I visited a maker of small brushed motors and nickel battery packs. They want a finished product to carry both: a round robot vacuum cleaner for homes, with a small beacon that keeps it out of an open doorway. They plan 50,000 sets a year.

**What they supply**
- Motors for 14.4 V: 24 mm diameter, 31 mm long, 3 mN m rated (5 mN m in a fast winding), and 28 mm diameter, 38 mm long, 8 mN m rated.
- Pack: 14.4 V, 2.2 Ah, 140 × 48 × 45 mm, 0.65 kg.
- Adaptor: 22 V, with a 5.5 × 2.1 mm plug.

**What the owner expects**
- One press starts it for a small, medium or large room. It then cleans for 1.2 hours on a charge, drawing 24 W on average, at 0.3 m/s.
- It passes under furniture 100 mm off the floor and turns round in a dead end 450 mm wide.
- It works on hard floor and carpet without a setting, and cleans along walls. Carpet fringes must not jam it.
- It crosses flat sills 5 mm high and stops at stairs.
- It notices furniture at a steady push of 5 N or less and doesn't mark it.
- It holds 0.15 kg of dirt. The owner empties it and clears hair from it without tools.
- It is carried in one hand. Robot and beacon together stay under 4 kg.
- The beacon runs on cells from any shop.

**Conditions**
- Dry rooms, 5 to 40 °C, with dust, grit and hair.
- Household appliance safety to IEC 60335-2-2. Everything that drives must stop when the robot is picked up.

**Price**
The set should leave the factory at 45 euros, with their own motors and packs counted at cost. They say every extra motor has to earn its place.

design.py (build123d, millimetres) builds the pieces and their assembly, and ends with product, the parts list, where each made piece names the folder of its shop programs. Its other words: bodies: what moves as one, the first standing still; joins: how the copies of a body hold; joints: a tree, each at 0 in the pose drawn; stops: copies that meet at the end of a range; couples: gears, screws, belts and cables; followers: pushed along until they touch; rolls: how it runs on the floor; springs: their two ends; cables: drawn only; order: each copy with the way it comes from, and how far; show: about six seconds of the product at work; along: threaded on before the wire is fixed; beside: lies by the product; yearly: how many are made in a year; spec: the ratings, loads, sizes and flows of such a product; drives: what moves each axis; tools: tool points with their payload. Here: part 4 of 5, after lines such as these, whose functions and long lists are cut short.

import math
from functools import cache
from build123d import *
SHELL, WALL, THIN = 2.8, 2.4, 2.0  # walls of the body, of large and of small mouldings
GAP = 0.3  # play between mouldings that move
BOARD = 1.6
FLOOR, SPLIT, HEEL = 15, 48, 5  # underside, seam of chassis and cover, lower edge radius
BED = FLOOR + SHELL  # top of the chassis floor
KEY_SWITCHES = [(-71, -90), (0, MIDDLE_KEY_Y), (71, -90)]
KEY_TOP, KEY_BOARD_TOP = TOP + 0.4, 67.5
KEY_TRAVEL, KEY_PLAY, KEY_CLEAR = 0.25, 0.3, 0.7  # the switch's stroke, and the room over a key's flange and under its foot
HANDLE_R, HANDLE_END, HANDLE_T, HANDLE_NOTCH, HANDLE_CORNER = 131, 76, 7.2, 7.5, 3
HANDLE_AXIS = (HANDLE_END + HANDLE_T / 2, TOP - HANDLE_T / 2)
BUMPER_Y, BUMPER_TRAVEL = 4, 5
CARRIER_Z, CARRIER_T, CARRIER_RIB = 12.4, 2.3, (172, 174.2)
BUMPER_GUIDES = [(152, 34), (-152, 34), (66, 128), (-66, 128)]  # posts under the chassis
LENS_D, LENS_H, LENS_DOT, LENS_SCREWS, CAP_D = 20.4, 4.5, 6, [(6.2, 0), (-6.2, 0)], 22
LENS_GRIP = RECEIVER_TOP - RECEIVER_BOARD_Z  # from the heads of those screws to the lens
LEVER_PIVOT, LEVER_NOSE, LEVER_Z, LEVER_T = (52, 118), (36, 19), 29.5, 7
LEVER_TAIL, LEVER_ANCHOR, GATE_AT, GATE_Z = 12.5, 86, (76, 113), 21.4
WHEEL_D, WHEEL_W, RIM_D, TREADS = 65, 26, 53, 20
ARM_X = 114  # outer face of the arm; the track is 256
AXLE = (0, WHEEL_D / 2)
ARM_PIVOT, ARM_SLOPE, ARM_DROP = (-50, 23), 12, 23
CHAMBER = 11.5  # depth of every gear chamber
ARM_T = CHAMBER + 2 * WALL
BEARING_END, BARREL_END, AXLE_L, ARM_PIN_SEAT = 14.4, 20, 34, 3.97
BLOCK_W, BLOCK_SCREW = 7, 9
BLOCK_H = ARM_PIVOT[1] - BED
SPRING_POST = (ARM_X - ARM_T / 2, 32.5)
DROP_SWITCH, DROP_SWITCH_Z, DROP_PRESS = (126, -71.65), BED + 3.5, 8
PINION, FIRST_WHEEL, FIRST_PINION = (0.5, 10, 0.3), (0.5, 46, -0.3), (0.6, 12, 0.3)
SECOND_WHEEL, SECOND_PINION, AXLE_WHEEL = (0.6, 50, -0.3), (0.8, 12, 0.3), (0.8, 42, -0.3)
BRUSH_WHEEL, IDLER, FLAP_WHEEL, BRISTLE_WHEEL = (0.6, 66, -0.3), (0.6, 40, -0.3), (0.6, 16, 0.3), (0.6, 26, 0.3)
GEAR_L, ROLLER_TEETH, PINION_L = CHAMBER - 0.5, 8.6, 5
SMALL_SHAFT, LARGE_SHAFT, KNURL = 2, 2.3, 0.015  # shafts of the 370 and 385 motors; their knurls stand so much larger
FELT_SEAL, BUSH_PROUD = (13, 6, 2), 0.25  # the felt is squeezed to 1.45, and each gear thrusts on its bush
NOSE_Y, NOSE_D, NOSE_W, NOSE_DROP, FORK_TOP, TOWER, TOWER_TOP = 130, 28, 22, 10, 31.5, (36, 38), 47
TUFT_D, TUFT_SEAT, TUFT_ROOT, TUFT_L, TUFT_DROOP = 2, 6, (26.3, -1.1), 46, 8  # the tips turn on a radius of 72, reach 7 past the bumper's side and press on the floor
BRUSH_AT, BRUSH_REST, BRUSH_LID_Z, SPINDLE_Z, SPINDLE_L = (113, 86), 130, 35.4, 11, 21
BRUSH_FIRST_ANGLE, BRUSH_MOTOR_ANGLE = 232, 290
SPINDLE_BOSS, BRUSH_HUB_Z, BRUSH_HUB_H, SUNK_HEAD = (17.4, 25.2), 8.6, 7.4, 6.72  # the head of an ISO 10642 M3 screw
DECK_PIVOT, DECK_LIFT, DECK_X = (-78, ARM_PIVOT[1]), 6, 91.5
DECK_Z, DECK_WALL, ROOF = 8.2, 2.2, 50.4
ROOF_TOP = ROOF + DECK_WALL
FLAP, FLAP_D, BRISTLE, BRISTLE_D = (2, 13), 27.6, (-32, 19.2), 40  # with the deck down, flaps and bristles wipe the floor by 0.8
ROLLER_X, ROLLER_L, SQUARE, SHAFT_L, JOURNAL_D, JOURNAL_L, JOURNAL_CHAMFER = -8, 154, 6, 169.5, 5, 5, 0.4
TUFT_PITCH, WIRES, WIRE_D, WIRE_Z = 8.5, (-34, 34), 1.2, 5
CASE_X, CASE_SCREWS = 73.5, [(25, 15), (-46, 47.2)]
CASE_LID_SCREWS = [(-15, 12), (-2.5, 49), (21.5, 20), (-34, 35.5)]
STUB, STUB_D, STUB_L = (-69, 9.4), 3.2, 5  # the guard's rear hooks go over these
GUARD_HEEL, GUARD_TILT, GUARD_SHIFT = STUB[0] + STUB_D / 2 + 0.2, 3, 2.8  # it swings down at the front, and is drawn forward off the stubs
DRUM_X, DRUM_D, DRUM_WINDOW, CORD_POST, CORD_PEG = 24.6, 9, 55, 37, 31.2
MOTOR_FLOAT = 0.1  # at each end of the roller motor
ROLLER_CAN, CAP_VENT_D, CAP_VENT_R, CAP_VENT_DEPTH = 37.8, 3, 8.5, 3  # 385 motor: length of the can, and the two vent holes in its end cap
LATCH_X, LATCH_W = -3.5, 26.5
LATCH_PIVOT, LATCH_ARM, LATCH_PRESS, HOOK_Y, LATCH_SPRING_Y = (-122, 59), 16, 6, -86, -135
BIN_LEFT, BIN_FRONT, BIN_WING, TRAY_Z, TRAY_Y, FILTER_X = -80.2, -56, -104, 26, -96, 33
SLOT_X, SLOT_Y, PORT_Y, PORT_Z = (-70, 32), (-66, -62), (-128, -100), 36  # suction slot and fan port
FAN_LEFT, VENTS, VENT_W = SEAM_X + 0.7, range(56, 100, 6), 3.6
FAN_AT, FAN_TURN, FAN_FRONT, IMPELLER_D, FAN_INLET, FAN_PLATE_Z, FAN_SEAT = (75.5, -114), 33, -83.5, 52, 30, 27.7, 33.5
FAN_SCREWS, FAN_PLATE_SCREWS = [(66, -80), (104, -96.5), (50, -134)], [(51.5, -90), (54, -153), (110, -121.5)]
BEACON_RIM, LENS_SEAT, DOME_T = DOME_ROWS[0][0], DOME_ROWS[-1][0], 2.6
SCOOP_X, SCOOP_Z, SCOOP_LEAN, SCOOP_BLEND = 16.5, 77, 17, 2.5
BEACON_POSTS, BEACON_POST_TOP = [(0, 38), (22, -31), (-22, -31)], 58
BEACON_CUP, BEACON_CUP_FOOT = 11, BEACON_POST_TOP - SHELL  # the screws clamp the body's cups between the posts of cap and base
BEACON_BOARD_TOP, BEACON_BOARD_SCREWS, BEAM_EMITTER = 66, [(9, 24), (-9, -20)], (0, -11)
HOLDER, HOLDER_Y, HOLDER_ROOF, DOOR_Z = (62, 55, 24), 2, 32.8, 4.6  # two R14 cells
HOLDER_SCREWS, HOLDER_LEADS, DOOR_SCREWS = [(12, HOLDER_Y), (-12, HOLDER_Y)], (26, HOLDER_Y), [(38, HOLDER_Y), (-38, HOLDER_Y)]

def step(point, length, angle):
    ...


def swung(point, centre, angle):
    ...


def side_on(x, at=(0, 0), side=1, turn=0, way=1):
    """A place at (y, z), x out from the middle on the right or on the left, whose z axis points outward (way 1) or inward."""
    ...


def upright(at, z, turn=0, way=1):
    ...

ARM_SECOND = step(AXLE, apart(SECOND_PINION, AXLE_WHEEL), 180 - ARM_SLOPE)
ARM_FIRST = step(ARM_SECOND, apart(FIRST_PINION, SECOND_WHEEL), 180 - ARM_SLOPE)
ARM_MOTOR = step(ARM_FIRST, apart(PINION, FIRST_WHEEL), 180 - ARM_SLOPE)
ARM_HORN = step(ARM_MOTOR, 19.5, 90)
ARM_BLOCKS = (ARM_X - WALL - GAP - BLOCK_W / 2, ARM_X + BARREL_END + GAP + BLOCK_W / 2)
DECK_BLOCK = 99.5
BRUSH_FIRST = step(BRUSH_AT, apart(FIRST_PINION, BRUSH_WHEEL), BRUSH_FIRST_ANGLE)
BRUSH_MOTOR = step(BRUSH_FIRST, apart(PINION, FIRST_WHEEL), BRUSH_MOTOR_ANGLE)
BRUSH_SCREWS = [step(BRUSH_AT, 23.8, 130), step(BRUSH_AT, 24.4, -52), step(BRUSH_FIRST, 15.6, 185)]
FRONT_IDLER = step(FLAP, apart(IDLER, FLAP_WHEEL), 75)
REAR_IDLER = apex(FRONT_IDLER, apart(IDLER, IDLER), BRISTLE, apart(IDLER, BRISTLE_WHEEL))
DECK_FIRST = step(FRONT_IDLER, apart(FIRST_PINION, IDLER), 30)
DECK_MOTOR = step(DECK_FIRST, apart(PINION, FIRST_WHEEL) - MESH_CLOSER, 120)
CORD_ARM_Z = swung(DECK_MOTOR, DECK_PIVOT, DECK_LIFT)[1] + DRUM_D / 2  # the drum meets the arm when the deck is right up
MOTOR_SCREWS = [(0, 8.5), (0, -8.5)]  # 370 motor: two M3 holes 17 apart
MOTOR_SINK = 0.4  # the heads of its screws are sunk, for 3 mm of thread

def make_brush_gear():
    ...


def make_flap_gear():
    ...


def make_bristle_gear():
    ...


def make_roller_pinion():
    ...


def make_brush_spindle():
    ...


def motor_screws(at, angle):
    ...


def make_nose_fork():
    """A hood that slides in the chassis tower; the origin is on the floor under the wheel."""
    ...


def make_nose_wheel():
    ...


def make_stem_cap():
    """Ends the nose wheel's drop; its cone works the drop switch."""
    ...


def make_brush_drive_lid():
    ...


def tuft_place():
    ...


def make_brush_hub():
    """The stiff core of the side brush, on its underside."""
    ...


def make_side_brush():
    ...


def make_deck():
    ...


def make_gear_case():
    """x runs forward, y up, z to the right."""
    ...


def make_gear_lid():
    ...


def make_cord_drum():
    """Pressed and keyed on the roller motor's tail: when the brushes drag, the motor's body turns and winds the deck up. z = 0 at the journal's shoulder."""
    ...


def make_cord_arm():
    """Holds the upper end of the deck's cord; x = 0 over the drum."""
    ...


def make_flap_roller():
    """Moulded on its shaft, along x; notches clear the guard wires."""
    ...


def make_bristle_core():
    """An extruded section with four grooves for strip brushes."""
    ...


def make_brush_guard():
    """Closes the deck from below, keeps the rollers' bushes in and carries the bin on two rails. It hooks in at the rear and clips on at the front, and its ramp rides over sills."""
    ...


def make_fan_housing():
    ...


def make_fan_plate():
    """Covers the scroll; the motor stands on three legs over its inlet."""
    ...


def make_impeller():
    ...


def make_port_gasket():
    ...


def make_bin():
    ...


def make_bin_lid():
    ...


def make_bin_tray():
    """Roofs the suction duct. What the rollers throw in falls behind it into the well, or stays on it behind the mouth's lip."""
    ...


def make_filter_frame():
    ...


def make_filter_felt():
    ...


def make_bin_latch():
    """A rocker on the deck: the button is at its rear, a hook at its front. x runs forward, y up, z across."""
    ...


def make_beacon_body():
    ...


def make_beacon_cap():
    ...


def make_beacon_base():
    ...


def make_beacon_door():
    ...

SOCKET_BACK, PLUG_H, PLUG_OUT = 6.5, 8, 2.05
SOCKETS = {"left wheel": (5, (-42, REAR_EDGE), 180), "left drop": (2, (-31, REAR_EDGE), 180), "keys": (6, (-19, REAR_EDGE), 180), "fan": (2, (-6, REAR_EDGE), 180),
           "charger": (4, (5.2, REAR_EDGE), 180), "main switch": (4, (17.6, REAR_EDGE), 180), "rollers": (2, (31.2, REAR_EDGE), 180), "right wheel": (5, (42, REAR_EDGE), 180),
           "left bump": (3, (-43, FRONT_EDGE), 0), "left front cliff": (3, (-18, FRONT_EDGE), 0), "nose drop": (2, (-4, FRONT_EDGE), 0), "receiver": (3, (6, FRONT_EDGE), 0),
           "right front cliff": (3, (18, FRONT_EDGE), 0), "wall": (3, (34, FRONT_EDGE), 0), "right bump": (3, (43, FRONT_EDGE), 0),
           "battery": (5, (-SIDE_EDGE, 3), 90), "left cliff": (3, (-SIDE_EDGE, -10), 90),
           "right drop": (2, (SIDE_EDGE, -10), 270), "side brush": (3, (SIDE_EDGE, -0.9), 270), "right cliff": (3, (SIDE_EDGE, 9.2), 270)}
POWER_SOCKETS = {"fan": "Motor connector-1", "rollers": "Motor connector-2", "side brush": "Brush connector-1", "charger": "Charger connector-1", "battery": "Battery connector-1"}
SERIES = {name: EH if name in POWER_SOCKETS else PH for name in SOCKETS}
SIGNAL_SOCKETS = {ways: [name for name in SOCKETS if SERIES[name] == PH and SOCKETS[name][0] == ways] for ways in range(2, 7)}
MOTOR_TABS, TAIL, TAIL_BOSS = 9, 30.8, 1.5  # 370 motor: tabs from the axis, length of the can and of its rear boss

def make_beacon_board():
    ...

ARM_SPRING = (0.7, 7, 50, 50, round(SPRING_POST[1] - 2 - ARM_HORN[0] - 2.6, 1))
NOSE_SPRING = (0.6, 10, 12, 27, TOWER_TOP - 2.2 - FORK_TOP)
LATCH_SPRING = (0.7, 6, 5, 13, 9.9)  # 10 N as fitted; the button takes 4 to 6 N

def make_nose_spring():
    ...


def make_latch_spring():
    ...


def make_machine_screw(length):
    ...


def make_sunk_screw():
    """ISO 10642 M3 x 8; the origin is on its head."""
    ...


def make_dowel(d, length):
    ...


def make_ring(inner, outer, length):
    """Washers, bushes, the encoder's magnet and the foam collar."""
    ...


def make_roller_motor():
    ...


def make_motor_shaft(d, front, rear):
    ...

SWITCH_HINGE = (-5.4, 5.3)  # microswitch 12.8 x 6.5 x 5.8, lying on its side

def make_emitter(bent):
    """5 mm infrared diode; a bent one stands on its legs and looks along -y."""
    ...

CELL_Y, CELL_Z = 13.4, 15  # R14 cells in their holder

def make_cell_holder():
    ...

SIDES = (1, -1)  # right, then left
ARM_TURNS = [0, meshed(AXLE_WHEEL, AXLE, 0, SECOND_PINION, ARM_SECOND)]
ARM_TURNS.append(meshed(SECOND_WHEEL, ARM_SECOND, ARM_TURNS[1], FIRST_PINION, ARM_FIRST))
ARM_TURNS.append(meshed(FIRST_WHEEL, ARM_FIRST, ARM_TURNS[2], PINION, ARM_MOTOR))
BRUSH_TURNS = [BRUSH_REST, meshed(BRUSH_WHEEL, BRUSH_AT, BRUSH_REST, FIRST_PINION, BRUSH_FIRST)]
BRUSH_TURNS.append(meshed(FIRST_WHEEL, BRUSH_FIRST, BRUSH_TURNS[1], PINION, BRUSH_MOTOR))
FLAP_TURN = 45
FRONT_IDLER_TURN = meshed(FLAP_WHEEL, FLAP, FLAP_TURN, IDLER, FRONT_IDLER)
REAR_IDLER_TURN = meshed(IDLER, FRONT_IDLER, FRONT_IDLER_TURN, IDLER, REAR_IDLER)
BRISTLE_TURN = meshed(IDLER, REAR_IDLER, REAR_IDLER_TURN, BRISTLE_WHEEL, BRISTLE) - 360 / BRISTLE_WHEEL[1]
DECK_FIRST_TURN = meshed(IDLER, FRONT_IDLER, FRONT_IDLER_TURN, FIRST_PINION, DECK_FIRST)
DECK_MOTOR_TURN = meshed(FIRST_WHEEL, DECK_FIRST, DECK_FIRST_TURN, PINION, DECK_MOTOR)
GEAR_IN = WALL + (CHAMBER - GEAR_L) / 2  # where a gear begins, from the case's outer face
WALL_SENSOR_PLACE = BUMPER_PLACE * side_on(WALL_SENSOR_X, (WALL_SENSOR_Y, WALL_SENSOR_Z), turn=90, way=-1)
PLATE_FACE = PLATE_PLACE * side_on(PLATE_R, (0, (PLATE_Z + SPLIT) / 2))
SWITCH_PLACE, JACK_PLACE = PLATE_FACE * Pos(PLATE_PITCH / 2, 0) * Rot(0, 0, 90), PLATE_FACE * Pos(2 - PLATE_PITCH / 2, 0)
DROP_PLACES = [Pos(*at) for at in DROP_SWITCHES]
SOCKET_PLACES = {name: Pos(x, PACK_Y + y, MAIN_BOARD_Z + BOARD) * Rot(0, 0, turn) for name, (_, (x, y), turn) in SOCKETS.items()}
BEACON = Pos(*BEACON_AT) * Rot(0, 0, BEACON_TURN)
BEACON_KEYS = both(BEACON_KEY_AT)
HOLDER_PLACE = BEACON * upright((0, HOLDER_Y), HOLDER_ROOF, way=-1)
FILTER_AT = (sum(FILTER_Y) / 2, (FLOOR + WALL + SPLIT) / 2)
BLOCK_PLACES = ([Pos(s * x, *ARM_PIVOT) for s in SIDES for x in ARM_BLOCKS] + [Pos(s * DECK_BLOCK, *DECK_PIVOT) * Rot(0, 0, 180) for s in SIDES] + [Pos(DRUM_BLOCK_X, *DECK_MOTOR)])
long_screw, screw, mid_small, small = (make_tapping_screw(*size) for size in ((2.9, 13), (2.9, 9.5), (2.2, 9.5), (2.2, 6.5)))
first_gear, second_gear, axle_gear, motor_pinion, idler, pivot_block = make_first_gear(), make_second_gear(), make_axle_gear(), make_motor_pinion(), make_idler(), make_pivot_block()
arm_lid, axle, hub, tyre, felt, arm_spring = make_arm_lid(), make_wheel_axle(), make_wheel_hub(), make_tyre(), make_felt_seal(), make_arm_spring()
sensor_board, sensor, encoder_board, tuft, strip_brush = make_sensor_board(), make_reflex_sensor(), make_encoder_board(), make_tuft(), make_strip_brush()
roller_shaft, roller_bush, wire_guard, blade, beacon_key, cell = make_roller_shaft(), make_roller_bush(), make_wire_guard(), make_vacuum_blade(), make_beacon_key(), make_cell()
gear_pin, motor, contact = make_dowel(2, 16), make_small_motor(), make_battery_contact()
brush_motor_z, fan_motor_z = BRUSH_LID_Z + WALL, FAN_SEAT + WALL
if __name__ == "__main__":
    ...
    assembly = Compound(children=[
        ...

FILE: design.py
        *[side_on(ARM_X - GEAR_IN - GEAR_L, ARM_SECOND, s, ARM_TURNS[1]) * second_gear for s in SIDES],  # Second gear
        *[side_on(ARM_X - WALL - GAP, AXLE, s, way=-1) * axle_gear for s in SIDES],  # Axle gear
        *[side_on(ARM_X - 0.15, at, s, way=-1) * gear_pin for s in SIDES for at in (ARM_FIRST, ARM_SECOND)],  # Gear pin
        *[side_on(ARM_X + z, AXLE, s) * make_ring(6, 10, 6) for s in SIDES for z in (-WALL - BUSH_PROUD, BEARING_END - 6)],  # Axle bush
        *[side_on(ARM_X - WALL - GAP - 6.5, AXLE, s) * axle for s in SIDES],  # Wheel axle
        *[side_on(ARM_X + BEARING_END, AXLE, s) * felt for s in SIDES],  # Felt seal
        *[side_on(ARM_X + 1, AXLE, s) * hub for s in SIDES],  # Wheel hub
        *[side_on(ARM_X + 1, AXLE, s) * tyre for s in SIDES],  # Tyre
        *[side_on(ARM_X + 1 + WHEEL_W, AXLE, s) * make_machine_screw(8) for s in SIDES],  # Hub screw
        *[side_on(sum(ARM_BLOCKS) / 2 - 17.5, ARM_PIVOT, s) * make_dowel(4, 35) for s in SIDES],  # Arm pin
        *[place * pivot_block for place in BLOCK_PLACES],  # Pivot block
        *[place * upright((0, -BLOCK_SCREW), -BLOCK_H - wall, way=-1) * screw for place, wall in zip(BLOCK_PLACES, [SHELL] * 6 + [DECK_WALL])],  # Block screw
        *[Pos(s * SPRING_POST[0], ARM_HORN[0] + 2.6, ARM_HORN[1] + 1.5) * Rot(-90, 0, 0) * arm_spring for s in SIDES],  # Arm spring

        Pos(0, NOSE_Y) * make_nose_fork(),  # Nose fork-1
        side_on(0, (NOSE_Y, NOSE_D / 2)) * make_nose_wheel(),  # Nose wheel-1
        side_on(-15, (NOSE_Y, NOSE_D / 2)) * make_dowel(3, 30),  # Nose pin-1
        Pos(0, NOSE_Y, FORK_TOP - 1.5) * make_dowel(4, 35),  # Nose stem-1
        Pos(0, NOSE_Y, TOWER_TOP + NOSE_DROP) * make_stem_cap(),  # Stem cap-1
        Pos(0, NOSE_Y, FORK_TOP) * make_nose_spring(),  # Nose spring-1

        upright(BRUSH_AT, SPINDLE_BOSS[1] + BUSH_PROUD, way=-1) * make_ring(6, 10, 8),  # Spindle bush-1
        upright(BRUSH_AT, SPINDLE_Z + SPINDLE_L, BRUSH_TURNS[0], -1) * make_brush_spindle(),  # Brush spindle-1
        upright(BRUSH_AT, SPINDLE_Z + SPINDLE_L - 6.5, BRUSH_TURNS[0]) * make_brush_gear(),  # Brush gear-1
        upright(BRUSH_FIRST, brush_motor_z - GEAR_IN, BRUSH_TURNS[1], -1) * first_gear,  # First gear-3
        upright(BRUSH_FIRST, brush_motor_z - 0.15, way=-1) * make_dowel(2, 20),  # Brush gear pin-1
        Pos(0, 0, BRUSH_LID_Z) * make_brush_drive_lid(),  # Brush drive lid-1
        *[upright(at, brush_motor_z) * mid_small for at in BRUSH_SCREWS],  # Brush drive screw
        upright(BRUSH_MOTOR, brush_motor_z, BRUSH_MOTOR_ANGLE + 90, -1) * motor,  # Brush motor-1
        upright(BRUSH_MOTOR, brush_motor_z, way=-1) * make_motor_shaft(SMALL_SHAFT, 10.5, TAIL),  # Brush motor shaft-1
        upright(BRUSH_MOTOR, BRUSH_LID_Z - GAP, BRUSH_TURNS[2], -1) * motor_pinion,  # Motor pinion-3
        *[upright(at, BRUSH_LID_Z + MOTOR_SINK, way=-1) * make_machine_screw(5) for at in motor_screws(BRUSH_MOTOR, BRUSH_MOTOR_ANGLE)],  # Motor screw
        upright(BRUSH_AT, BRUSH_HUB_Z + BRUSH_HUB_H) * felt,  # Felt seal-3
        upright(BRUSH_AT, BRUSH_HUB_Z, BRUSH_TURNS[0]) * make_brush_hub(),  # Brush hub-1
        upright(BRUSH_AT, BRUSH_HUB_Z, BRUSH_TURNS[0]) * make_side_brush(),  # Side brush-1
        *[upright(BRUSH_AT, BRUSH_HUB_Z, BRUSH_TURNS[0] + a) * tuft_place() * tuft for a in (0, 180)],  # Tuft
        upright(BRUSH_AT, BRUSH_HUB_Z, way=-1) * make_sunk_screw(),  # Brush screw-1

        Location() * make_deck(),  # Deck-1
        *[side_on(DECK_BLOCK + BLOCK_W / 2, DECK_PIVOT, s, way=-1) * make_dowel(4, 14) for s in SIDES],  # Deck pin
        side_on(CASE_X) * make_gear_case(),  # Gear case-1
        *[side_on(CASE_X + WALL, at) * screw for at in CASE_SCREWS],  # Gear case screw
        side_on(CASE_X + WALL + CHAMBER) * make_gear_lid(),  # Gear lid-1
        *[side_on(CASE_X + ARM_T, at) * mid_small for at in CASE_LID_SCREWS],  # Gear lid screw
        *[side_on(CASE_X + 0.15, at) * gear_pin for at in (DECK_FIRST, FRONT_IDLER, REAR_IDLER)],  # Gear pin
        side_on(CASE_X + GEAR_IN, DECK_FIRST, turn=DECK_FIRST_TURN) * first_gear,  # First gear-4
        *[side_on(CASE_X + GEAR_IN + GEAR_L, at, 1, turn, -1) * idler for at, turn in ((FRONT_IDLER, FRONT_IDLER_TURN), (REAR_IDLER, REAR_IDLER_TURN))],  # Idler
        side_on(CASE_X, FLAP, turn=FLAP_TURN) * make_flap_gear(),  # Flap gear-1
        side_on(CASE_X, BRISTLE, turn=BRISTLE_TURN) * make_bristle_gear(),  # Bristle gear-1
        side_on(CASE_X - MOTOR_FLOAT, DECK_MOTOR, turn=DRUM_WINDOW + 90) * make_roller_motor(),  # Roller motor-1
        side_on(CASE_X - MOTOR_FLOAT, DECK_MOTOR) * make_motor_shaft(LARGE_SHAFT, 12, ROLLER_CAN),  # Roller motor shaft-1
        side_on(CASE_X + WALL + GAP, DECK_MOTOR, turn=DECK_MOTOR_TURN) * make_roller_pinion(),  # Roller pinion-1
        side_on(DRUM_X - 3, DECK_MOTOR) * make_cord_drum(),  # Cord drum-1
        side_on(DRUM_X + 4, DECK_MOTOR, way=-1) * make_dowel(4, 14),  # Drum pin-1
        Pos(DRUM_X, 0, CORD_ARM_Z) * make_cord_arm(),  # Cord arm-1
        Pos(DRUM_X, CORD_POST, CORD_ARM_Z + 3) * screw,  # Cord arm screw-1
        *[side_on(-DECK_X - 0.5, at, turn=turn) * roller_shaft for at, turn in ((FLAP, FLAP_TURN), (BRISTLE, BRISTLE_TURN))],  # Roller shaft
        *[side_on(-DECK_X - 0.4, at) * roller_bush for at in (FLAP, BRISTLE)],  # Roller bush
        Pos(ROLLER_X, *FLAP) * Rot(FLAP_TURN, 0, 0) * make_flap_roller(),  # Flap roller-1
        side_on(ROLLER_X, BRISTLE, turn=BRISTLE_TURN) * make_bristle_core(),  # Bristle core-1
        *[side_on(ROLLER_X, BRISTLE, turn=BRISTLE_TURN + 90 * k) * strip_brush for k in range(4)],  # Strip brush
        Location() * make_brush_guard(),  # Brush guard-1
        *[Pos(ROLLER_X + x, 0) * wire_guard for x in WIRES],  # Wire guard

        Location() * make_fan_housing(),  # Fan housing-1
        *[upright(at, ROOF_TOP) * long_screw for at in FAN_SCREWS],  # Fan screw
        Location() * make_fan_plate(),  # Fan plate-1
        *[upright(at, FAN_PLATE_Z + THIN) * mid_small for at in FAN_PLATE_SCREWS],  # Fan plate screw
        upright(FAN_AT, fan_motor_z, FAN_TURN, -1) * motor,  # Fan motor-1
        upright(FAN_AT, fan_motor_z, way=-1) * make_motor_shaft(SMALL_SHAFT, 14, TAIL),  # Fan motor shaft-1
        upright(FAN_AT, SPLIT + 0.5) * make_ring(24.44, 26.4, 6),  # Motor collar-1
        *[upright(at, FAN_SEAT + MOTOR_SINK, way=-1) * make_machine_screw(5) for at in motor_screws(FAN_AT, FAN_TURN - 90)],  # Motor screw
        upright(FAN_AT, FLOOR + THIN + 1) * make_impeller(),  # Impeller-1
        side_on(FAN_LEFT + 0.05, (sum(PORT_Y) / 2, (PORT_Z + ROOF - 3.5) / 2), way=-1) * make_port_gasket(),  # Port gasket-1

        Location() * make_bin(),  # Bin-1
        Location() * make_bin_lid(),  # Bin lid-1
        Location() * make_bin_tray(),  # Bin tray-1
        side_on(FILTER_X + 0.25, FILTER_AT) * make_filter_frame(),  # Filter frame-1
        side_on(FILTER_X - 1.75, FILTER_AT) * make_filter_felt(),  # Filter felt-1
        *[Pos(sum(SLOT_X) / 2, y, (FLOOR + 1) / 2) * Rot(90, 0, 0) * blade for y in (SLOT_Y[0] - 1.6, SLOT_Y[1] + 2.6)],  # Vacuum blade
        side_on(LATCH_X) * make_bin_latch(),  # Bin latch-1
        side_on(LATCH_X - 12, LATCH_PIVOT) * make_dowel(3, 24),  # Latch pin-1
        Pos(LATCH_X, LATCH_SPRING_Y, ROOF_TOP) * make_latch_spring(),  # Latch spring-1

        BEACON * make_beacon_base(),  # Beacon base-1
        BEACON * make_beacon_body(),  # Beacon body-1
        BEACON * make_beacon_cap(),  # Beacon cap-1
        *[BEACON * upright(at, BEACON_CUP_FOOT - WALL, way=-1) * long_screw for at in BEACON_POSTS],  # Beacon screw
        *[BEACON * Pos(*at) * beacon_key for at in BEACON_KEYS],  # Beacon key
        BEACON * Pos(0, 0, BEACON_BOARD_TOP - BOARD) * make_beacon_board(),  # Beacon board-1
        *[BEACON * upright(at, BEACON_BOARD_TOP - BOARD, way=-1) * small for at in BEACON_BOARD_SCREWS],  # Beacon board screw
        *[BEACON * upright(at, LENS_SEAT - LENS_GRIP, way=-1) * mid_small for at in LENS_SCREWS],  # Beacon lens screw
        BEACON * Pos(0, 0, BEACON_BOARD_TOP) * make_emitter(False),  # Round emitter-1
        BEACON * Pos(*BEAM_EMITTER, BEACON_BOARD_TOP) * make_emitter(True),  # Beam emitter-1
        HOLDER_PLACE * make_cell_holder(),  # Cell holder-1
        *[BEACON * upright(at, HOLDER_ROOF - 2, way=-1) * small for at in HOLDER_SCREWS],  # Holder screw
        *[HOLDER_PLACE * side_on(0, (s * CELL_Y, CELL_Z), s) * cell for s in SIDES],  # Beacon cell
        BEACON * Pos(0, 0, DOOR_Z - THIN) * make_beacon_door(),  # Beacon door-1
        *[BEACON * upright(at, DOOR_Z - THIN, way=-1) * small for at in DOOR_SCREWS],  # Beacon door screw
    ])


# ---------------------------------------------------------------- product

SILVER, BLACK, BEIGE, WHITE, GREY = "#c9cacd paint", "#26272b plastic", "#cbc7ad plastic", "#ecebe4 plastic", "#55575c plastic"
UP, DOWN, RIGHT, LEFT, FRONT, BACK = [0, 0, 1], [0, 0, -1], [1, 0, 0], [-1, 0, 0], [0, 1, 0], [0, -1, 0]
MOTOR_THREADS = [{"male": False, "d": 3, "pitch": 0.5, "from": [x, 0, 0], "to": [x, 0, -3.5]} for _, x in MOTOR_SCREWS]
WHEEL_MOTOR = "brushed DC motor 370 with rear shaft, 14.4 V 2.3 W, 8400 rpm, 3 mN m rated, 26 mN m and 1.7 A at stall, knurled shaft"
BRUSH_MOTOR_NAME = "brushed DC motor 370, 14.4 V 2 W, 8000 rpm, 3 mN m rated, 22 mN m and 1.3 A at stall, knurled shaft"
FAN_MOTOR = "brushed DC motor 370, 14.4 V 6 W, 14000 rpm, 5 mN m rated, 30 mN m and 3 A at stall, knurled shaft"
ROLLER_MOTOR = "brushed DC motor 385, 14.4 V 7 W, 10500 rpm, 8 mN m rated, 45 mN m and 4 A at stall, knurled shaft, end cap with two 3 mm vent holes 17 apart"
MICROSWITCH, TACT = "microswitch 12.8 x 6.5 x 5.8 with hinged lever and solder tags, 1 A", "tactile switch 6 x 6 x 5, surface mount, 1.6 N, 0.25 stroke"
ROCKER = "rectangular rocker switch 15 x 10.5, cut-out 13.5 x 8.5, 1-pole, 6 A 125 V"
KNURLS = {"Arm pin": "in the middle", "Nose stem": "at both ends"}
MADE = {
    ("ABS", SILVER): ["Chassis", "Top cover", "Beacon body", "Beacon cap"],
    ("ABS", "#d9dbdc paint"): ["Top panel", "Centre disc"],
    ("ABS", BLACK): ["Handle", "Bumper", "Bumper carrier", "Lens cap", "Side plate", "Deck", "Fan housing", "Fan plate", "Bin", "Bin lid", "Bin tray", "Beacon key"],
    ("ABS", GREY): ["Battery lid", "Right arm", "Left arm", "Arm lid", "Wheel hub", "Nose fork", "Brush drive lid", "Brush guard", "Cord arm",
                    "Impeller", "Filter frame", "Bristle core", "Beacon base", "Beacon door"],
    ("ABS", BEIGE): ["Left key", "Middle key", "Right key"],
    ("PC", "#d8d6d0 plastic"): ["Round lens"],
    ("PC", "#2f5d4c plastic"): ["Lamp window"],
    ("acetal (POM)", BLACK): ["Bin latch", "Bump lever"],
    ("acetal (POM)", WHITE): ["First gear", "Axle gear", "Flap gear", "Bristle gear", "Pivot block", "Nose wheel", "Stem cap", "Roller bush", "Cord drum"],
    ("PA6", "#e4dcc0 plastic"): ["Second gear", "Brush gear", "Idler", "Gear case", "Gear lid", "Brush hub"],
    ("rubber NR", "black rubber"): ["Tyre", "Vacuum blade", "Bumper strip"],
    ("TPE", "#3c3f45 plastic"): ["Flap roller", "Side brush"],
    ("brass C360", "brass"): ["Motor pinion", "Roller pinion"],
    ("free-cutting steel 11SMnPb30", "zinc steel"): ["Wheel axle", "Brush spindle", "Roller shaft"],
    ("phosphor bronze", "nickel"): ["Battery contact"],
    ("stainless spring steel 301", "stainless steel"): ["Wire guard"],
    ("spring steel", "steel"): ["Arm spring", "Lever spring", "Nose spring", "Latch spring"],
    ("felt", "white felt"): ["Felt seal", "Filter felt"],
    ("foam", "black foam"): ["Port gasket"],
    ("FR4", "green"): ["Main board", "Key board", "Sensor board", "Encoder board", "Receiver board", "Beacon board"],
}
STANDARD = {
    "TAPPING 2.9x13": ["Cover screw", "Fan screw", "Beacon screw"],
    "TAPPING 2.9x9.5": ["Battery lid screw", "Bumper screw", "Guide screw", "Lever screw", "Block screw", "Gear case screw", "Cord arm screw"],
    "TAPPING 2.2x9.5": ["Arm screw", "Brush drive screw", "Gear lid screw", "Fan plate screw", "Receiver screw", "Beacon lens screw"],
    "TAPPING 2.2x6.5": ["Contact screw", "Panel screw", "Key board screw", "Main board screw", "Sensor screw", "Gate screw", "Beacon board screw", "Holder screw", "Beacon door screw"],
    "TAPPING 2x10": ["Switch screw"],
    "ISO10642 M3x8": ["Brush screw"], "ISO4035 M8x1": ["Socket nut"], "JACK 5.5x2.1": ["Charging socket"],
}


def unit(name, material, finish, grams, **more):
    return {"bought": name, "material": material, "finish": finish, "grams": grams, **more}


pieces = {name: {"folder": name.lower().replace(" ", "_"), "material": material, "finish": finish} for (material, finish), names in MADE.items() for name in names}
pieces |= {name: {"bought": size} for size, names in STANDARD.items() for name in names}
pieces |= {
    "Wheel motor": unit(WHEEL_MOTOR, "steel", "zinc steel", 52, threads=MOTOR_THREADS), "Wheel motor shaft": unit(WHEEL_MOTOR, "steel", "steel", 1.2),
    "Brush motor": unit(BRUSH_MOTOR_NAME, "steel", "zinc steel", 52, threads=MOTOR_THREADS), "Brush motor shaft": unit(BRUSH_MOTOR_NAME, "steel", "steel", 1),
    "Fan motor": unit(FAN_MOTOR, "steel", "zinc steel", 52, threads=MOTOR_THREADS), "Fan motor shaft": unit(FAN_MOTOR, "steel", "steel", 1.1),
    "Roller motor": unit(ROLLER_MOTOR, "steel", "zinc steel", 74), "Roller motor shaft": unit(ROLLER_MOTOR, "steel", "steel", 1.6),
    "Encoder magnet": unit("ring magnet 14 x 2 x 2.5, rubber-bonded ferrite, 12 poles", "ferrite", "dark grey plastic", 1.4),
    "Motor collar": unit("self-adhesive closed-cell foam tape 6 x 1", "foam", "black foam", 0.05),
    "Battery pack": unit("NiMH battery pack 14.4 V 2.2 Ah, 12 sub-C cells, with thermistor, resettable fuse, three contact pads and a keyway", "steel", "#2c7a4b plastic", 650),
    "Drop switch": unit(MICROSWITCH, "pbt", "black plastic", 0.5), "Drop switch lever": unit(MICROSWITCH, "stainless steel 301", "stainless steel", 0.1),
    "Key switch": unit(TACT, "pa6", "black plastic", 0.25), "Key switch plunger": unit(TACT, "pom", "grey plastic", 0.034),
    "Main switch": unit(ROCKER, "pa66", "black plastic", 1.4), "Main switch rocker": unit(ROCKER, "pa66", "black plastic", 0.5),
    "Reflex sensor": unit("reflective infrared sensor TCRT5000, 5 V", "pc", "black plastic", 0.3),
    "Light gate": unit("slotted optical sensor with lead and resistor, 3.2 mm gap, 5 V", "pc", "black plastic", 1.5),
    "Infrared receiver": unit("infrared receiver module 38 kHz, top view, 5 V", "epoxy", "black plastic", 0.1),
    "Round emitter": unit("infrared LED 5 mm, 940 nm, 100 mA", "epoxy", "clear", 0.3), "Beam emitter": unit("infrared LED 5 mm, 940 nm, 100 mA, narrow beam, legs formed", "epoxy", "#15151c plastic", 0.3),
    "Axle bush": unit("sintered bronze bush 6 x 10 x 6", "sintered bronze SINT-A50, oil-soaked", "bronze", 2),
    "Spindle bush": unit("sintered bronze bush 6 x 10 x 8", "sintered bronze SINT-A50, oil-soaked", "bronze", 2.7),
    **{name: unit(f"pan head screw M3 x {length}, cross recess, with nylon patch DIN 267-28", "steel", "zinc steel", grams, threads=[{"male": True, "d": 3, "pitch": 0.5, "from": [0, 0, 0], "to": [0, 0, -length]}])
       for name, length, grams in (("Motor screw", 5, 0.6), ("Hub screw", 8, 0.75))},
    "Guide washer": unit("large or penny washer ISO7093 M4, 12 x 1, zinc steel", "steel", "zinc steel", 0.8),
    "Lever washer": unit("large or penny washer ISO7093 M3, 9 x 0.8, zinc steel", "steel", "zinc steel", 0.35),
    "Strip brush": unit("tufted strip brush, nylon bristles 12 mm in a 3 mm back, 154 long", "nylon", "#c9c6bd plastic", 3.5),
    "Tuft": unit(f"bristle tuft, nylon, {TUFT_D} x {TUFT_L}", "nylon", "#c9c6bd plastic", 0.13),
    **{name: unit(f"knurled pin {d} x {length} for plastics, ground steel, straight knurl {KNURLS.get(name, 'at one end')}", "steel", "steel", round(0.0062 * d * d * length, 2))
       for name, d, length in (("Gear pin", 2, 16), ("Brush gear pin", 2, 20), ("Latch pin", 3, 24), ("Handle pin", 3, 30), ("Nose pin", 3, 30),
                               ("Deck pin", 4, 14), ("Drum pin", 4, 14), ("Arm pin", 4, 35), ("Nose stem", 4, 35))},
    "Cell holder": unit("battery holder 2 x C, leads, 3 V", "pp", "black plastic", 20), "Beacon cell": unit("alkaline cell C (LR14), 1.5 V", "steel", "#b8862f paint", 68),
    "Receiver connector": unit("JST PH 3-way top-entry connector, socket and keyed plug, 2 A a way", "pa66", WHITE, 0.45),
    **{f"{word}-way connector": unit(f"JST PH {ways}-way side-entry connector, socket and keyed plug, 2 A a way", "pa66", WHITE, 0.15 * ways) for word, ways in (("Two", 2), ("Three", 3), ("Four", 4), ("Five", 5), ("Six", 6))},
    **{f"{word} connector": unit(f"JST EH {ways}-way side-entry connector, socket and keyed plug, 3 A a way", "pa66", WHITE, 0.18 * ways) for word, ways in (("Motor", 2), ("Brush", 3), ("Charger", 4), ("Battery", 5))},
}
pieces["Battery contact"]["flexible"] = True
for name, end in (("Wheel axle", AXLE_L), ("Brush spindle", SPINDLE_L)):
    pieces[name]["threads"] = [{"male": False, "d": 3, "pitch": 0.5, "from": [0, 0, end], "to": [0, 0, end - 8]}]


def n(name, *numbers):
    return [f"{name}-{k}" for k in numbers or (1,)]


def upto(name, count):
    return n(name, *range(1, count + 1))


def spot(place, x=0, y=0, z=0):
    return [round(v, 2) for v in (place * Pos(x, y, z)).position]


def facing(place, x=0, y=0, z=1):
    return [round(b - a, 3) for a, b in zip(place.position, (place * Pos(x, y, z)).position)]


def hinge(name, on, at, axis, **more):
    return {"name": name, "type": "hinge", "on": on, "moves": name, "at": list(at), "axis": axis, **more}


def slide(name, on, at, axis, travel, **more):
    return {"name": name, "type": "slide", "on": on, "moves": name, "at": list(at), "axis": axis, "range": [0, travel], **more}


def geared(follows, drive, gear, mate, between):
    return {"follows": follows, "drive": drive, "ratio": -mate[1] / gear[1], "between": between}


def stop(joint, at, *between):
    return {"joint": joint, "at": at, "between": list(between)}


def put(copies, way=None, travel=20):
    return {"put": copies, "from": way, "travel": travel} if way else {"put": copies}


def group(name, *steps):
    return {"group": name, "steps": list(steps)}


SOCKET_COPIES = POWER_SOCKETS | {name: f"{('Two', 'Three', 'Four', 'Five', 'Six')[ways - 2]}-way connector-{k}" for ways, names in SIGNAL_SOCKETS.items() for k, name in enumerate(names, 1)}
KEYS = {"left key": "Left key-1", "middle key": "Middle key-1", "right key": "Right key-1", "beacon range key": "Beacon key-1", "beacon power key": "Beacon key-2"}
HANDLE_SWING = 90 + round(math.degrees(math.atan(0.4 / (HANDLE_T / 2))))
LEVER_SWING = 8.3
DRUM_SWING = round(math.degrees((swung(DECK_MOTOR, DECK_PIVOT, DECK_LIFT)[1] - DECK_MOTOR[1]) / (DRUM_D / 2 + 0.4)))

bodies = {
    "frame": ["Chassis-1"],
    "handle": ["Handle-1", *upto("Handle pin", 2)],
    "main switch": ["Main switch rocker-1"],
    "bumper": ["Bumper-1", "Bumper strip-1", "Bumper carrier-1", *upto("Bumper screw", 4), "Round lens-1", "Lens cap-1", "Receiver board-1", "Infrared receiver-1", "Receiver connector-1", *upto("Receiver screw", 2),
               *n("Sensor board", 2, 3, 5), *n("Reflex sensor", 2, 3, 5), *n("Sensor screw", 2, 3)],
    "nose": ["Nose fork-1", "Nose pin-1", "Nose stem-1", "Stem cap-1"], "nose wheel": ["Nose wheel-1"], "nose drop lever": ["Drop switch lever-3"],
    "side brush": ["Brush spindle-1", "Brush gear-1", "Brush hub-1", "Side brush-1", *upto("Tuft", 2), "Brush screw-1"],
    "brush first gear": ["First gear-3"], "brush rotor": ["Brush motor shaft-1", "Motor pinion-3"],
    "deck": ["Deck-1", *upto("Deck pin", 2), "Gear case-1", *upto("Gear case screw", 2), "Gear lid-1", *upto("Gear lid screw", 4), *n("Gear pin", 5, 6, 7), "Pivot block-7", "Block screw-7",
             *upto("Roller bush", 2), "Brush guard-1", *upto("Wire guard", 2), "Fan housing-1", *upto("Fan screw", 3), "Fan plate-1", *upto("Fan plate screw", 3),
             "Fan motor-1", "Motor collar-1", *n("Motor screw", 7, 8), "Port gasket-1", "Latch pin-1", "Latch spring-1"],
    "adjuster": ["Roller motor-1", "Cord drum-1", "Drum pin-1"], "roller rotor": ["Roller motor shaft-1", "Roller pinion-1"], "roller first gear": ["First gear-4"],
    "front idler": ["Idler-1"], "rear idler": ["Idler-2"],
    "flap roller": ["Flap gear-1", "Roller shaft-1", "Flap roller-1"],
    "bristle roller": ["Bristle gear-1", "Roller shaft-2", "Bristle core-1", *upto("Strip brush", 4)],
    "fan": ["Fan motor shaft-1", "Impeller-1"], "latch": ["Bin latch-1"],
    "bin": ["Bin-1", "Bin lid-1", "Bin tray-1", "Filter frame-1", "Filter felt-1", *upto("Vacuum blade", 2)],
    **{name: [copy, f"Key switch plunger-{k + 1}"] for k, (name, copy) in enumerate(KEYS.items())},  # a key only lies on its plunger, which doesn't rise with it
}
key_spots = [[*at, KEY_TOP] for at in KEY_SWITCHES] + [spot(BEACON, *at, SCOOP_Z) for at in BEACON_KEYS]
joints = [
    hinge("handle", "frame", (0, *HANDLE_AXIS), RIGHT, range=[0, HANDLE_SWING], holds_by="hand"),
    hinge("main switch", "frame", spot(SWITCH_PLACE, z=0.75), facing(SWITCH_PLACE, 0, 1, 0), range=[0, 22], holds_by=["Main switch-1", "Main switch rocker-1"]),
    {"name": "bumper", "type": "turn-slide", "on": "frame", "moves": "bumper", "at": [0, BUMPER_GUIDES[0][1], CARRIER_Z], "axis": BACK, "about": UP,
     "range": {"slide": [0, BUMPER_TRAVEL], "turn": [-0.9, 0.9]}, "after": {"bumper.slide": BUMPER_TRAVEL / 2}},
    slide("nose", "frame", (0, NOSE_Y, TOWER_TOP), DOWN, NOSE_DROP, lifted=True),
    hinge("nose wheel", "nose", (0, NOSE_Y, NOSE_D / 2), LEFT),
    hinge("nose drop lever", "frame", spot(DROP_PLACES[2], *SWITCH_HINGE, 2.9), DOWN, range=[0, 10.5]),
    hinge("side brush", "frame", (*BRUSH_AT, BED), UP), hinge("brush first gear", "frame", (*BRUSH_FIRST, BRUSH_LID_Z - 5), UP), hinge("brush rotor", "frame", (*BRUSH_MOTOR, BRUSH_LID_Z + 5), UP),
    hinge("deck", "frame", (0, *DECK_PIVOT), RIGHT, range=[0, DECK_LIFT], holds_by="load"),
    hinge("adjuster", "deck", (CASE_X, *DECK_MOTOR), LEFT, range=[0, DRUM_SWING]),
    hinge("roller rotor", "adjuster", (CASE_X, *DECK_MOTOR), RIGHT),
    *[hinge(name, "deck", (x, *at), RIGHT) for name, x, at in (("roller first gear", CASE_X + 8, DECK_FIRST), ("front idler", CASE_X + 8, FRONT_IDLER),
                                                               ("rear idler", CASE_X + 8, REAR_IDLER), ("flap roller", CASE_X, FLAP), ("bristle roller", CASE_X, BRISTLE))],
    hinge("fan", "deck", (*FAN_AT, FAN_SEAT + 5), UP),
    hinge("latch", "deck", (LATCH_X, *LATCH_PIVOT), RIGHT, range=[0, LATCH_PRESS]),
    slide("bin", "deck", (0, BIN_FRONT, FLOOR), BACK, 125, comes_out=True, after={"latch": LATCH_PRESS}),
    *[slide(name, "frame", key_spots[k], DOWN, KEY_TRAVEL, range=[-KEY_PLAY, KEY_TRAVEL], holds_by=[f"Key switch-{k + 1}", f"Key switch plunger-{k + 1}"]) for k, name in enumerate(KEYS)],
]
couples = [
    geared("brush first gear", "side brush", FIRST_PINION, BRUSH_WHEEL, ["First gear-3", "Brush gear-1"]),
    geared("brush rotor", "brush first gear", PINION, FIRST_WHEEL, ["Motor pinion-3", "First gear-3"]),
    geared("rear idler", "bristle roller", IDLER, BRISTLE_WHEEL, ["Idler-2", "Bristle gear-1"]),
    geared("front idler", "rear idler", IDLER, IDLER, ["Idler-1", "Idler-2"]),
    geared("flap roller", "front idler", FLAP_WHEEL, IDLER, ["Flap gear-1", "Idler-1"]),
    geared("roller first gear", "front idler", FIRST_PINION, IDLER, ["First gear-4", "Idler-1"]),
    geared("roller rotor", "roller first gear", PINION, FIRST_WHEEL, ["Roller pinion-1", "First gear-4"]),
    # The motor's body winds the cord and so lifts the deck, not the deck the body; the rotor's ratio leaves out this part of a turn
    {"follows": "adjuster", "drive": "deck", "ratio": DRUM_SWING / DECK_LIFT, "cable": True},
]
followers = [{"joint": "nose drop lever", "between": ["Drop switch lever-3", "Stem cap-1"], "toward": -1}]
stops = [
    stop("handle", 0, "Handle-1", "Top cover-1"), stop("handle", HANDLE_SWING, "Handle-1", "Top cover-1"),
    stop("bumper.slide", 0, "Bumper carrier-1", "Chassis-1"), stop("bumper.slide", BUMPER_TRAVEL, "Bumper carrier-1", "Chassis-1"),
    stop("nose", 0, "Nose fork-1", "Chassis-1"), stop("nose", NOSE_DROP, "Stem cap-1", "Chassis-1"),
    stop("deck", 0, "Deck-1", "Chassis-1"), stop("deck", DECK_LIFT, "Cord drum-1", "Cord arm-1"),
    stop("latch", 0, "Bin latch-1", "Deck-1"), stop("latch", LATCH_PRESS, "Bin latch-1", "Deck-1"), stop("bin", 0, "Bin-1", "Brush guard-1"),
    *[stop(name, -KEY_PLAY, copy, "Beacon cap-1" if "beacon" in name else "Top panel-1") for name, copy in KEYS.items()],
    *[stop(name, KEY_TRAVEL, f"Key switch plunger-{k}", f"Key switch-{k}") for k, name in enumerate(KEYS, 1)],
]
springs = [
    {"copy": "Nose spring-1", "from": ["nose", [0, NOSE_Y, FORK_TOP]], "to": ["frame", [0, NOSE_Y, FORK_TOP + NOSE_SPRING[4]]]},
    {"copy": "Latch spring-1", "from": ["deck", [LATCH_X, LATCH_SPRING_Y, ROOF_TOP]], "to": ["latch", [LATCH_X, LATCH_SPRING_Y, ROOF_TOP + LATCH_SPRING[4]]]},
]

joins = [
    ["Main switch-1", "Side plate-1", "snap"],
    *[[f"Handle pin-{k}", "Handle-1", "press"] for k in (1, 2)], *[[f"Lens cap-{k}", f"Round lens-{k}", "glue"] for k in (1, 2)],
    *[[f"Key switch-{k}", "Key board-1" if k < 4 else "Beacon board-1", "solder"] for k in range(1, 6)],
    *[[copy, "Main board-1", "solder"] for copy in SOCKET_COPIES.values()], *[[f"Reflex sensor-{k}", f"Sensor board-{k}", "solder"] for k in range(1, 6)],
    ["Sensor board-5", "Bumper carrier-1", "glue"], ["Infrared receiver-1", "Receiver board-1", "solder"], ["Receiver connector-1", "Receiver board-1", "solder"],
    ["Nose pin-1", "Nose fork-1", "press"], ["Nose stem-1", "Nose fork-1", "press"], ["Stem cap-1", "Nose stem-1", "press"],
    ["Spindle bush-1", "Chassis-1", "press"], ["Brush gear pin-1", "Chassis-1", "press"], ["Brush gear-1", "Brush spindle-1", "press"], ["Motor pinion-3", "Brush motor shaft-1", "press"],
    ["Side brush-1", "Brush hub-1", "overmould"], ["Brush guard-1", "Deck-1", "snap"],
    *[[copy, "Side brush-1", "crimp"] for copy in upto("Tuft", 2)],  # each tuft is doubled over a wire anchor that is driven into its hole
    *[[copy, "Deck-1", "press"] for copy in (*upto("Deck pin", 2), "Latch pin-1")], *[[copy, "Gear case-1", "press"] for copy in n("Gear pin", 5, 6, 7)],
    ["Roller pinion-1", "Roller motor shaft-1", "press"], ["Cord drum-1", "Roller motor-1", "press"], ["Drum pin-1", "Cord drum-1", "press"],
    ["Flap roller-1", "Roller shaft-1", "overmould"], ["Bristle core-1", "Roller shaft-2", "glue"], *[[copy, "Bristle core-1", "glue"] for copy in upto("Strip brush", 4)],
    *[[copy, "Brush guard-1", "glue"] for copy in upto("Wire guard", 2)], ["Impeller-1", "Fan motor shaft-1", "press"], ["Port gasket-1", "Fan housing-1", "glue"], ["Motor collar-1", "Fan motor-1", "glue"],
    ["Bin tray-1", "Bin-1", "weld"],  # ultrasonic, on the ribs and the well's wall, whose ridges are drawn as melted down
    ["Bin lid-1", "Bin-1", "snap"], ["Filter felt-1", "Filter frame-1", "glue"], *[[copy, "Bin-1", "glue"] for copy in upto("Vacuum blade", 2)],
    ["Round emitter-1", "Beacon board-1", "solder"], ["Beam emitter-1", "Beacon board-1", "solder"], ["Bumper strip-1", "Bumper-1", "glue"],
]
# At the joint: 3 mN m of the 370 motors through 67.1 : 1 (wheels, 65 % efficient) and 25.3 : 1 (side brush); 8 mN m of the 385 through 10 : 1 (bristles) and 6.1 : 1 (flaps).
# The peaks are what the main board's current limits let through
drives = [
    {"joint": "bristle roller", "by": ["Roller motor-1", "Roller motor shaft-1"], "rated": 0.06, "peak": 0.17, "speed": 5400},
    {"joint": "side brush", "by": ["Brush motor-1", "Brush motor shaft-1"], "rated": 0.05, "peak": 0.35, "speed": 1700},
    {"joint": "fan", "by": ["Fan motor-1", "Fan motor shaft-1"], "rated": 0.005, "peak": 0.02, "speed": 69000},
]
arm_steps = []
for k, (s, word) in enumerate(zip(SIDES, ("right", "left")), 1):
    case, out, inward, pair = f"{word.title()} arm-1", [s, 0, 0], [-s, 0, 0], (2 * k - 1, 2 * k)
    arm, wheel, second, first, rotor, drop, bump = (f"{word} {part}" for part in ("arm", "wheel", "second gear", "first gear", "rotor", "drop lever", "bump lever"))
    lid_screws = n("Arm screw", *range(3 * k - 2, 3 * k + 1))
    bodies |= {
        arm: [case, f"Arm lid-{k}", *lid_screws, f"Wheel motor-{k}", *n("Motor screw", *pair), f"Encoder board-{k}", *n("Gear pin", *pair), *n("Axle bush", *pair), f"Arm pin-{k}", f"Felt seal-{k}"],
        wheel: [f"{name}-{k}" for name in ("Wheel axle", "Axle gear", "Wheel hub", "Tyre", "Hub screw")], second: n("Second gear", k), first: n("First gear", k),
        rotor: [f"{name}-{k}" for name in ("Wheel motor shaft", "Motor pinion", "Encoder magnet")], drop: n("Drop switch lever", k), bump: n("Bump lever", k)}
    joints += [
        hinge(arm, "frame", (s * sum(ARM_BLOCKS) / 2, *ARM_PIVOT), LEFT, range=[0, ARM_DROP], lifted=True),
        *[hinge(name, arm, (s * (ARM_X + x), *at), LEFT) for name, x, at in ((wheel, 8, AXLE), (second, -8, ARM_SECOND), (first, -8, ARM_FIRST), (rotor, 8, ARM_MOTOR))],
        hinge(drop, "frame", spot(DROP_PLACES[k - 1], *SWITCH_HINGE, 2.9), DOWN, range=[-DROP_PRESS, 10.5 - DROP_PRESS]),
        hinge(bump, "frame", (s * LEVER_PIVOT[0], LEVER_PIVOT[1], LEVER_Z), [0, 0, -s], range=[0, LEVER_SWING])]
    couples += [geared(second, wheel, SECOND_PINION, AXLE_WHEEL, [f"Second gear-{k}", f"Axle gear-{k}"]), geared(first, second, FIRST_PINION, SECOND_WHEEL, [f"First gear-{k}", f"Second gear-{k}"]),
                geared(rotor, first, PINION, FIRST_WHEEL, [f"Motor pinion-{k}", f"First gear-{k}"])]
    followers += [{"joint": drop, "between": [f"Drop switch lever-{k}", case], "toward": -1}, {"joint": bump, "between": [f"Bump lever-{k}", "Bumper carrier-1"], "toward": -1}]
    stops += [stop(arm, 0, case, "Top cover-1"), stop(arm, ARM_DROP, case, "Chassis-1")]
    hook, tail = (ARM_HORN[0] + 2.6, ARM_HORN[1] + 1.5), (LEVER_PIVOT[1] - LEVER_TAIL, LEVER_Z)
    springs += [{"copy": f"Arm spring-{k}", "from": [arm, [s * SPRING_POST[0], *hook]], "to": ["frame", [s * SPRING_POST[0], hook[0] + ARM_SPRING[4], hook[1]]]},
                {"copy": f"Lever spring-{k}", "from": [bump, [s * (LEVER_PIVOT[0] + 3), *tail]], "to": ["frame", [s * (LEVER_ANCHOR - 2), *tail]]}]
    joins += [*[[copy, case, "press"] for copy in (*n("Gear pin", *pair), *n("Axle bush", *pair), f"Arm pin-{k}")], [f"Axle gear-{k}", f"Wheel axle-{k}", "press"], [f"Wheel hub-{k}", f"Wheel axle-{k}", "press"],
              [f"Tyre-{k}", f"Wheel hub-{k}", "press"],  # stretched over the rim
              [f"Motor pinion-{k}", f"Wheel motor shaft-{k}", "press"], [f"Encoder magnet-{k}", f"Wheel motor shaft-{k}", "press"], [f"Encoder board-{k}", f"Wheel motor-{k}", "solder"]]
    drives.append({"joint": wheel, "by": [f"Wheel motor-{k}", f"Wheel motor shaft-{k}"], "rated": 0.13, "peak": 0.46, "speed": 530})
    arm_steps += [
        group(f"{word} motor", put([f"Wheel motor-{k}", f"Wheel motor shaft-{k}"]), put(n("Motor pinion", k), inward), put(n("Encoder board", k), out), put(n("Encoder magnet", k), out)),
        group(f"{word} axle", put(n("Wheel axle", k)), put(n("Axle gear", k), inward)),
        group(f"{word} tyre", put(n("Wheel hub", k)), put(n("Tyre", k), out, 30)),
        group(f"{word} module", put([case]), put(n("Axle bush", pair[0]), inward), put(n("Axle bush", pair[1]), out), put(n("Gear pin", *pair), inward), put(n("Arm pin", k), inward, 40),
              put([f"@{word} motor"], out, 30), put(n("Motor screw", *pair), inward), put([f"@{word} axle"], inward, 40), put(n("First gear", k), inward),
              put(n("Second gear", k), inward), put(n("Arm lid", k), inward), put(lid_screws, inward), put(n("Felt seal", k), out), put([f"@{word} tyre"], out, 40), put(n("Hub screw", k), out),
              put(n("Pivot block", pair[0]), inward), put(n("Pivot block", pair[1]), out)),
        put([f"@{word} module"], UP, 80), put(n("Block screw", *pair), DOWN), put(n("Arm spring", k), UP)]


def cliff_steps(*numbers):
    boards = [group(f"cliff sensor {k}", put(n("Sensor board", k)), put(n("Reflex sensor", k), DOWN)) for k in numbers]
    return [*boards, *[put([f"@cliff sensor {k}"], UP, 50) for k in numbers], put(n("Sensor screw", *numbers), UP)]


plate_out = facing(PLATE_FACE)
order = [
    put(["Chassis-1"]),
    group("nose", put(["Nose fork-1"]), put(["Nose stem-1"], UP), put(["Nose wheel-1"], DOWN, 30), put(["Nose pin-1"], RIGHT, 35), put(["Nose spring-1"], UP, 40)),
    *[put([f"Drop switch-{k}", f"Drop switch lever-{k}"], UP, 50) for k in (1, 2, 3)], put(upto("Switch screw", 3), UP),
    put(["@nose"], DOWN, 60), put(["Stem cap-1"], UP), put(upto("Battery contact", 3), UP), put(upto("Contact screw", 3), UP),
    *cliff_steps(1, 4),
    put(upto("Light gate", 2), UP, 40), put(upto("Gate screw", 4), UP), put(upto("Bump lever", 2), UP, 40), put(upto("Lever washer", 2), UP), put(upto("Lever screw", 2), UP), put(upto("Lever spring", 2), UP, 40),
    group("switch plate", put(["Side plate-1"]), put(["Main switch-1", "Main switch rocker-1"], plate_out, 25), put(["Charging socket-1"], plate_out), put(["Socket nut-1"], [-v for v in plate_out])),
    put(["@switch plate"], UP, 40),
    group("spindle", put(["Brush spindle-1"]), put(["Brush gear-1"], UP)),
    put(["Spindle bush-1"], UP, 40), put(["Brush gear pin-1"], UP, 30), put(["@spindle"], UP, 45), put(["First gear-3"], UP, 40),
    group("brush motor", put(["Brush motor-1", "Brush motor shaft-1"]), put(["Motor pinion-3"], DOWN), put(["Brush drive lid-1"], DOWN), put(n("Motor screw", 5, 6), DOWN)),
    put(["@brush motor"], UP, 50), put(upto("Brush drive screw", 3), UP),
    group("fan rotor", put(["Fan plate-1"]), put(["Fan motor-1", "Fan motor shaft-1"], UP), put(n("Motor screw", 7, 8), DOWN), put(["Impeller-1"], DOWN), put(["Motor collar-1"], UP, 30)),
    group("fan", put(["Fan housing-1"]), put(["@fan rotor"], UP, 40), put(upto("Fan plate screw", 3), UP, 30)),
    group("roller motor", put(["Roller motor-1", "Roller motor shaft-1"]), put(["Roller pinion-1"], RIGHT), put(["Cord drum-1"], LEFT), put(["Drum pin-1"], LEFT), put(["Pivot block-7"], LEFT)),
    group("flap roller", put(["Roller shaft-1"]), {"put": ["Flap roller-1"], "in_place": "poured"}, put(["Roller bush-1"], LEFT)),
    group("bristle roller", put(["Roller shaft-2"]), put(["Bristle core-1"], RIGHT, 175), put(upto("Strip brush", 4), RIGHT, 175), put(["Roller bush-2"], LEFT)),
    group("guard", put(["Brush guard-1"]), put(upto("Wire guard", 2), DOWN)),
    group("roller gears", put(["Gear case-1"]), put(n("Gear pin", 5, 6, 7), RIGHT), put(["Flap gear-1", "Bristle gear-1"], RIGHT), put(["First gear-4"], RIGHT), put(["Idler-1"], RIGHT), put(["Idler-2"], RIGHT),
          put(["Gear lid-1"], RIGHT), put(upto("Gear lid screw", 4), RIGHT)),
    group("deck", put(["Deck-1"]), put(["Deck pin-1"], RIGHT), put(["Deck pin-2"], LEFT),
          put(["@fan"], DOWN, 70), put(upto("Fan screw", 3), UP), put(["Port gasket-1"], LEFT, 10), put(["@roller motor"], UP, 30), put(["Block screw-7"], DOWN, 40),
          put(["@flap roller"], DOWN, 30), put(["@bristle roller"], DOWN, 45), put(["@roller gears"], RIGHT, 30), put(upto("Gear case screw", 2), RIGHT),
          {"put": ["@guard"], "turn": {"at": [0, *STUB], "axis": LEFT, "angle": GUARD_TILT}, "path": [[0, GUARD_SHIFT, 0], [0, 0, -30]]}, put(["Pivot block-5"], RIGHT), put(["Pivot block-6"], LEFT)),
    put(["@deck"], UP, 80), put(n("Block screw", 5, 6), DOWN), put(["Cord arm-1"], UP), put(["Cord arm screw-1"], UP),
    *arm_steps,
    group("filter", put(["Filter frame-1"]), put(["Filter felt-1"], LEFT, 10)),
    group("bin", put(["Bin-1"]), put(upto("Vacuum blade", 2), DOWN), put(["Bin tray-1"], UP, 30), put(["@filter"], UP, 35), put(["Bin lid-1"], UP)),
    put(["@bin"], BACK, 125), put(["Latch spring-1"], UP), put(["Bin latch-1"], UP, 30), put(["Latch pin-1"], LEFT, 30),
    group("main board", put(["Main board-1"]), put(list(SOCKET_COPIES.values()), UP, 10)), put(["@main board"], UP), put(upto("Main board screw", 4), UP),
    # The carrier's three sensors are plugged in, and the receiver's lead is laid out through its notch, while the main board lies open
    group("wall sensor", put(["Sensor board-5"]), put(["Reflex sensor-5"], facing(WALL_SENSOR_PLACE, z=-1), 10)),
    group("carrier", put(["Bumper carrier-1"]), put(["@wall sensor"], UP), *cliff_steps(2, 3)), put(["@carrier"], DOWN, 60), put(upto("Guide washer", 4), DOWN), put(upto("Guide screw", 4), DOWN),
    group("handle", put(["Handle-1"]), put(["Handle pin-1"], RIGHT, 40), put(["Handle pin-2"], LEFT, 40)),
    group("key board", put(["Key board-1"]), *[put([f"Key switch-{k}", f"Key switch plunger-{k}"], UP, 10) for k in (1, 2, 3)]),
    group("cover", put(["Top cover-1"]), put(["@handle"], UP), put(["Top panel-1"], UP), put(["Lamp window-1"], UP), put(["Centre disc-1"], UP), put(upto("Panel screw", 12), DOWN),
          put(["Left key-1", "Middle key-1", "Right key-1"], DOWN, 35), put(["@key board"], DOWN, 30), put(upto("Key board screw", 4), DOWN)),
    put(["@cover"], UP, 40), put(upto("Cover screw", 6), DOWN, 65),
    # The receiver's lead is long enough to be plugged in with the bumper held above its place
    group("receiver", put(["Receiver board-1"]), put(["Infrared receiver-1"], UP, 10), put(["Receiver connector-1"], DOWN, 10)),
    group("bumper", put(["Bumper-1"]), put(["Bumper strip-1"], FRONT, 30), put(["Round lens-1"], UP), put(["Lens cap-1"], UP), put(["@receiver"], DOWN, 70), put(upto("Receiver screw", 2), DOWN)),
    put(["@bumper"], UP, 80), put(upto("Bumper screw", 4), DOWN, 60),
    put(["Battery pack-1"], DOWN, 60), put(["Battery lid-1"], DOWN), put(upto("Battery lid screw", 3), DOWN),
    group("side brush", put(["Brush hub-1"]), {"put": ["Side brush-1"], "in_place": "poured"}, *[put(n("Tuft", k), facing(upright(BRUSH_AT, BRUSH_HUB_Z, BRUSH_TURNS[0] + a) * tuft_place()), 10) for k, a in ((1, 0), (2, 180))]),
    put(["Felt seal-3"], DOWN), put(["@side brush"], DOWN), put(["Brush screw-1"], DOWN),
    group("beacon board", put(["Beacon board-1"]), *[put([f"Key switch-{k}", f"Key switch plunger-{k}"], UP, 10) for k in (4, 5)], put(["Round emitter-1", "Beam emitter-1"], UP, 10)),
    group("beacon cap", put(["Beacon cap-1"]), put(["Round lens-2"], UP), put(["Lens cap-2"], UP), put(upto("Beacon lens screw", 2), DOWN, 30), put(upto("Beacon key", 2), DOWN),
          put(["@beacon board"], DOWN), put(upto("Beacon board screw", 2), DOWN)),
    group("beacon", put(["Beacon base-1"]), put(["Cell holder-1"], DOWN, 40), put(upto("Holder screw", 2), DOWN, 40), put(["Beacon body-1"], UP, 90), put(["@beacon cap"], UP, 30), put(upto("Beacon screw", 3), DOWN, 90),
          put(upto("Beacon cell", 2), DOWN, 40), put(["Beacon door-1"], DOWN), put(upto("Beacon door screw", 2), DOWN)),
    put(["@beacon"], UP, 110),
]


def lead(d, finish, *points):
    """A cable through (body, place) or (body, place, direction); without a direction it runs from the place before to the one after."""
    places = [Vector(point[1]) for point in points]
    ways = [Vector(point[2]) if len(point) > 2 else (places[min(k + 1, len(places) - 1)] - places[k]).normalized() + (places[k] - places[max(k - 1, 0)]).normalized() if 0 < k < len(places) - 1
            else places[k + 1] - places[k] if k == 0 else places[k] - places[k - 1] for k, point in enumerate(points)]
    return {"d": d, "finish": finish, "through": [[point[0], [round(v, 2) for v in place], [round(v, 3) for v in way.normalized()]] for point, place, way in zip(points, places, ways)]}


def plug(name, share):
    """Where a wire leaves a plug: in its first way (share 0), its last (1) or one between."""
    pitch, _, _, mouth, _ = SERIES[name]
    return "frame", spot(SOCKET_PLACES[name], (SOCKETS[name][0] - 1) * pitch * (0.5 - share), mouth + PLUG_OUT, 2.5), facing(SOCKET_PLACES[name], 0, 1, 0)


def on(body, *places, side=1):
    return [(body, (side * x, y, z)) for x, y, z in places]


def loom(name, d, route, *ends, colours=range(6)):
    """One wire from each way of a plug, or two from its outer ways; they lie together along the route and part for their terminals."""
    count = len(ends)
    spread = [step((0, 0), d / 2 / math.sin(math.pi / count), 90 + 360 * k / count) for k in range(count)]
    return [lead(d, WIRES_BY_WAY[colours[k]], plug(name, k / (count - 1)), *[(body, (x + u, y, z + v)) for body, (x, y, z) in route], *end) for k, (end, (u, v)) in enumerate(zip(ends, spread))]


def pads(body, place, at, count, z, along=(0, 1)):
    """Wires that come square to a row of pads, 2 mm apart, on the top (z = BOARD) or the underside (z = 0, or less) of a board."""
    return [[(body, spot(place, at[0] + along[0] * offset, at[1] + along[1] * offset, z), facing(place, z=-1 if z > 0 else 1))] for offset in range(1 - count, count, 2)]


def switch_tags(place, reach=9):
    return [[("frame", spot(place, x * 0.6, -reach - 1, 7)), ("frame", spot(place, x, -4.6, 3.5))] for x in (-5.08, 0)]


WIRES_BY_WAY = [f"{colour} plastic" for colour in ("red", "black", "white", "yellow", "blue", "green")]
ROUND_WHEEL = [(108, 38, 65), (128, 37, 62), (150, 28, 58), (161, 6, 56), (162.3, -12, 55)]
OVER_DECK = [(8, 5, 64), (32, -26, 63), (78, -52, 61), (94, -72, 60), (104, -89, 59)]
ROLLER_TAIL = side_on(DRUM_X + 7.5, DECK_MOTOR)
ROLLER_TABS = ROLLER_TAIL * Rot(0, 0, DRUM_WINDOW)
FAN_TAIL, BRUSH_TAIL = upright(FAN_AT, FAN_SEAT + WALL + TAIL, FAN_TURN), upright(BRUSH_MOTOR, BRUSH_LID_Z + WALL + TAIL, BRUSH_MOTOR_ANGLE + 90)
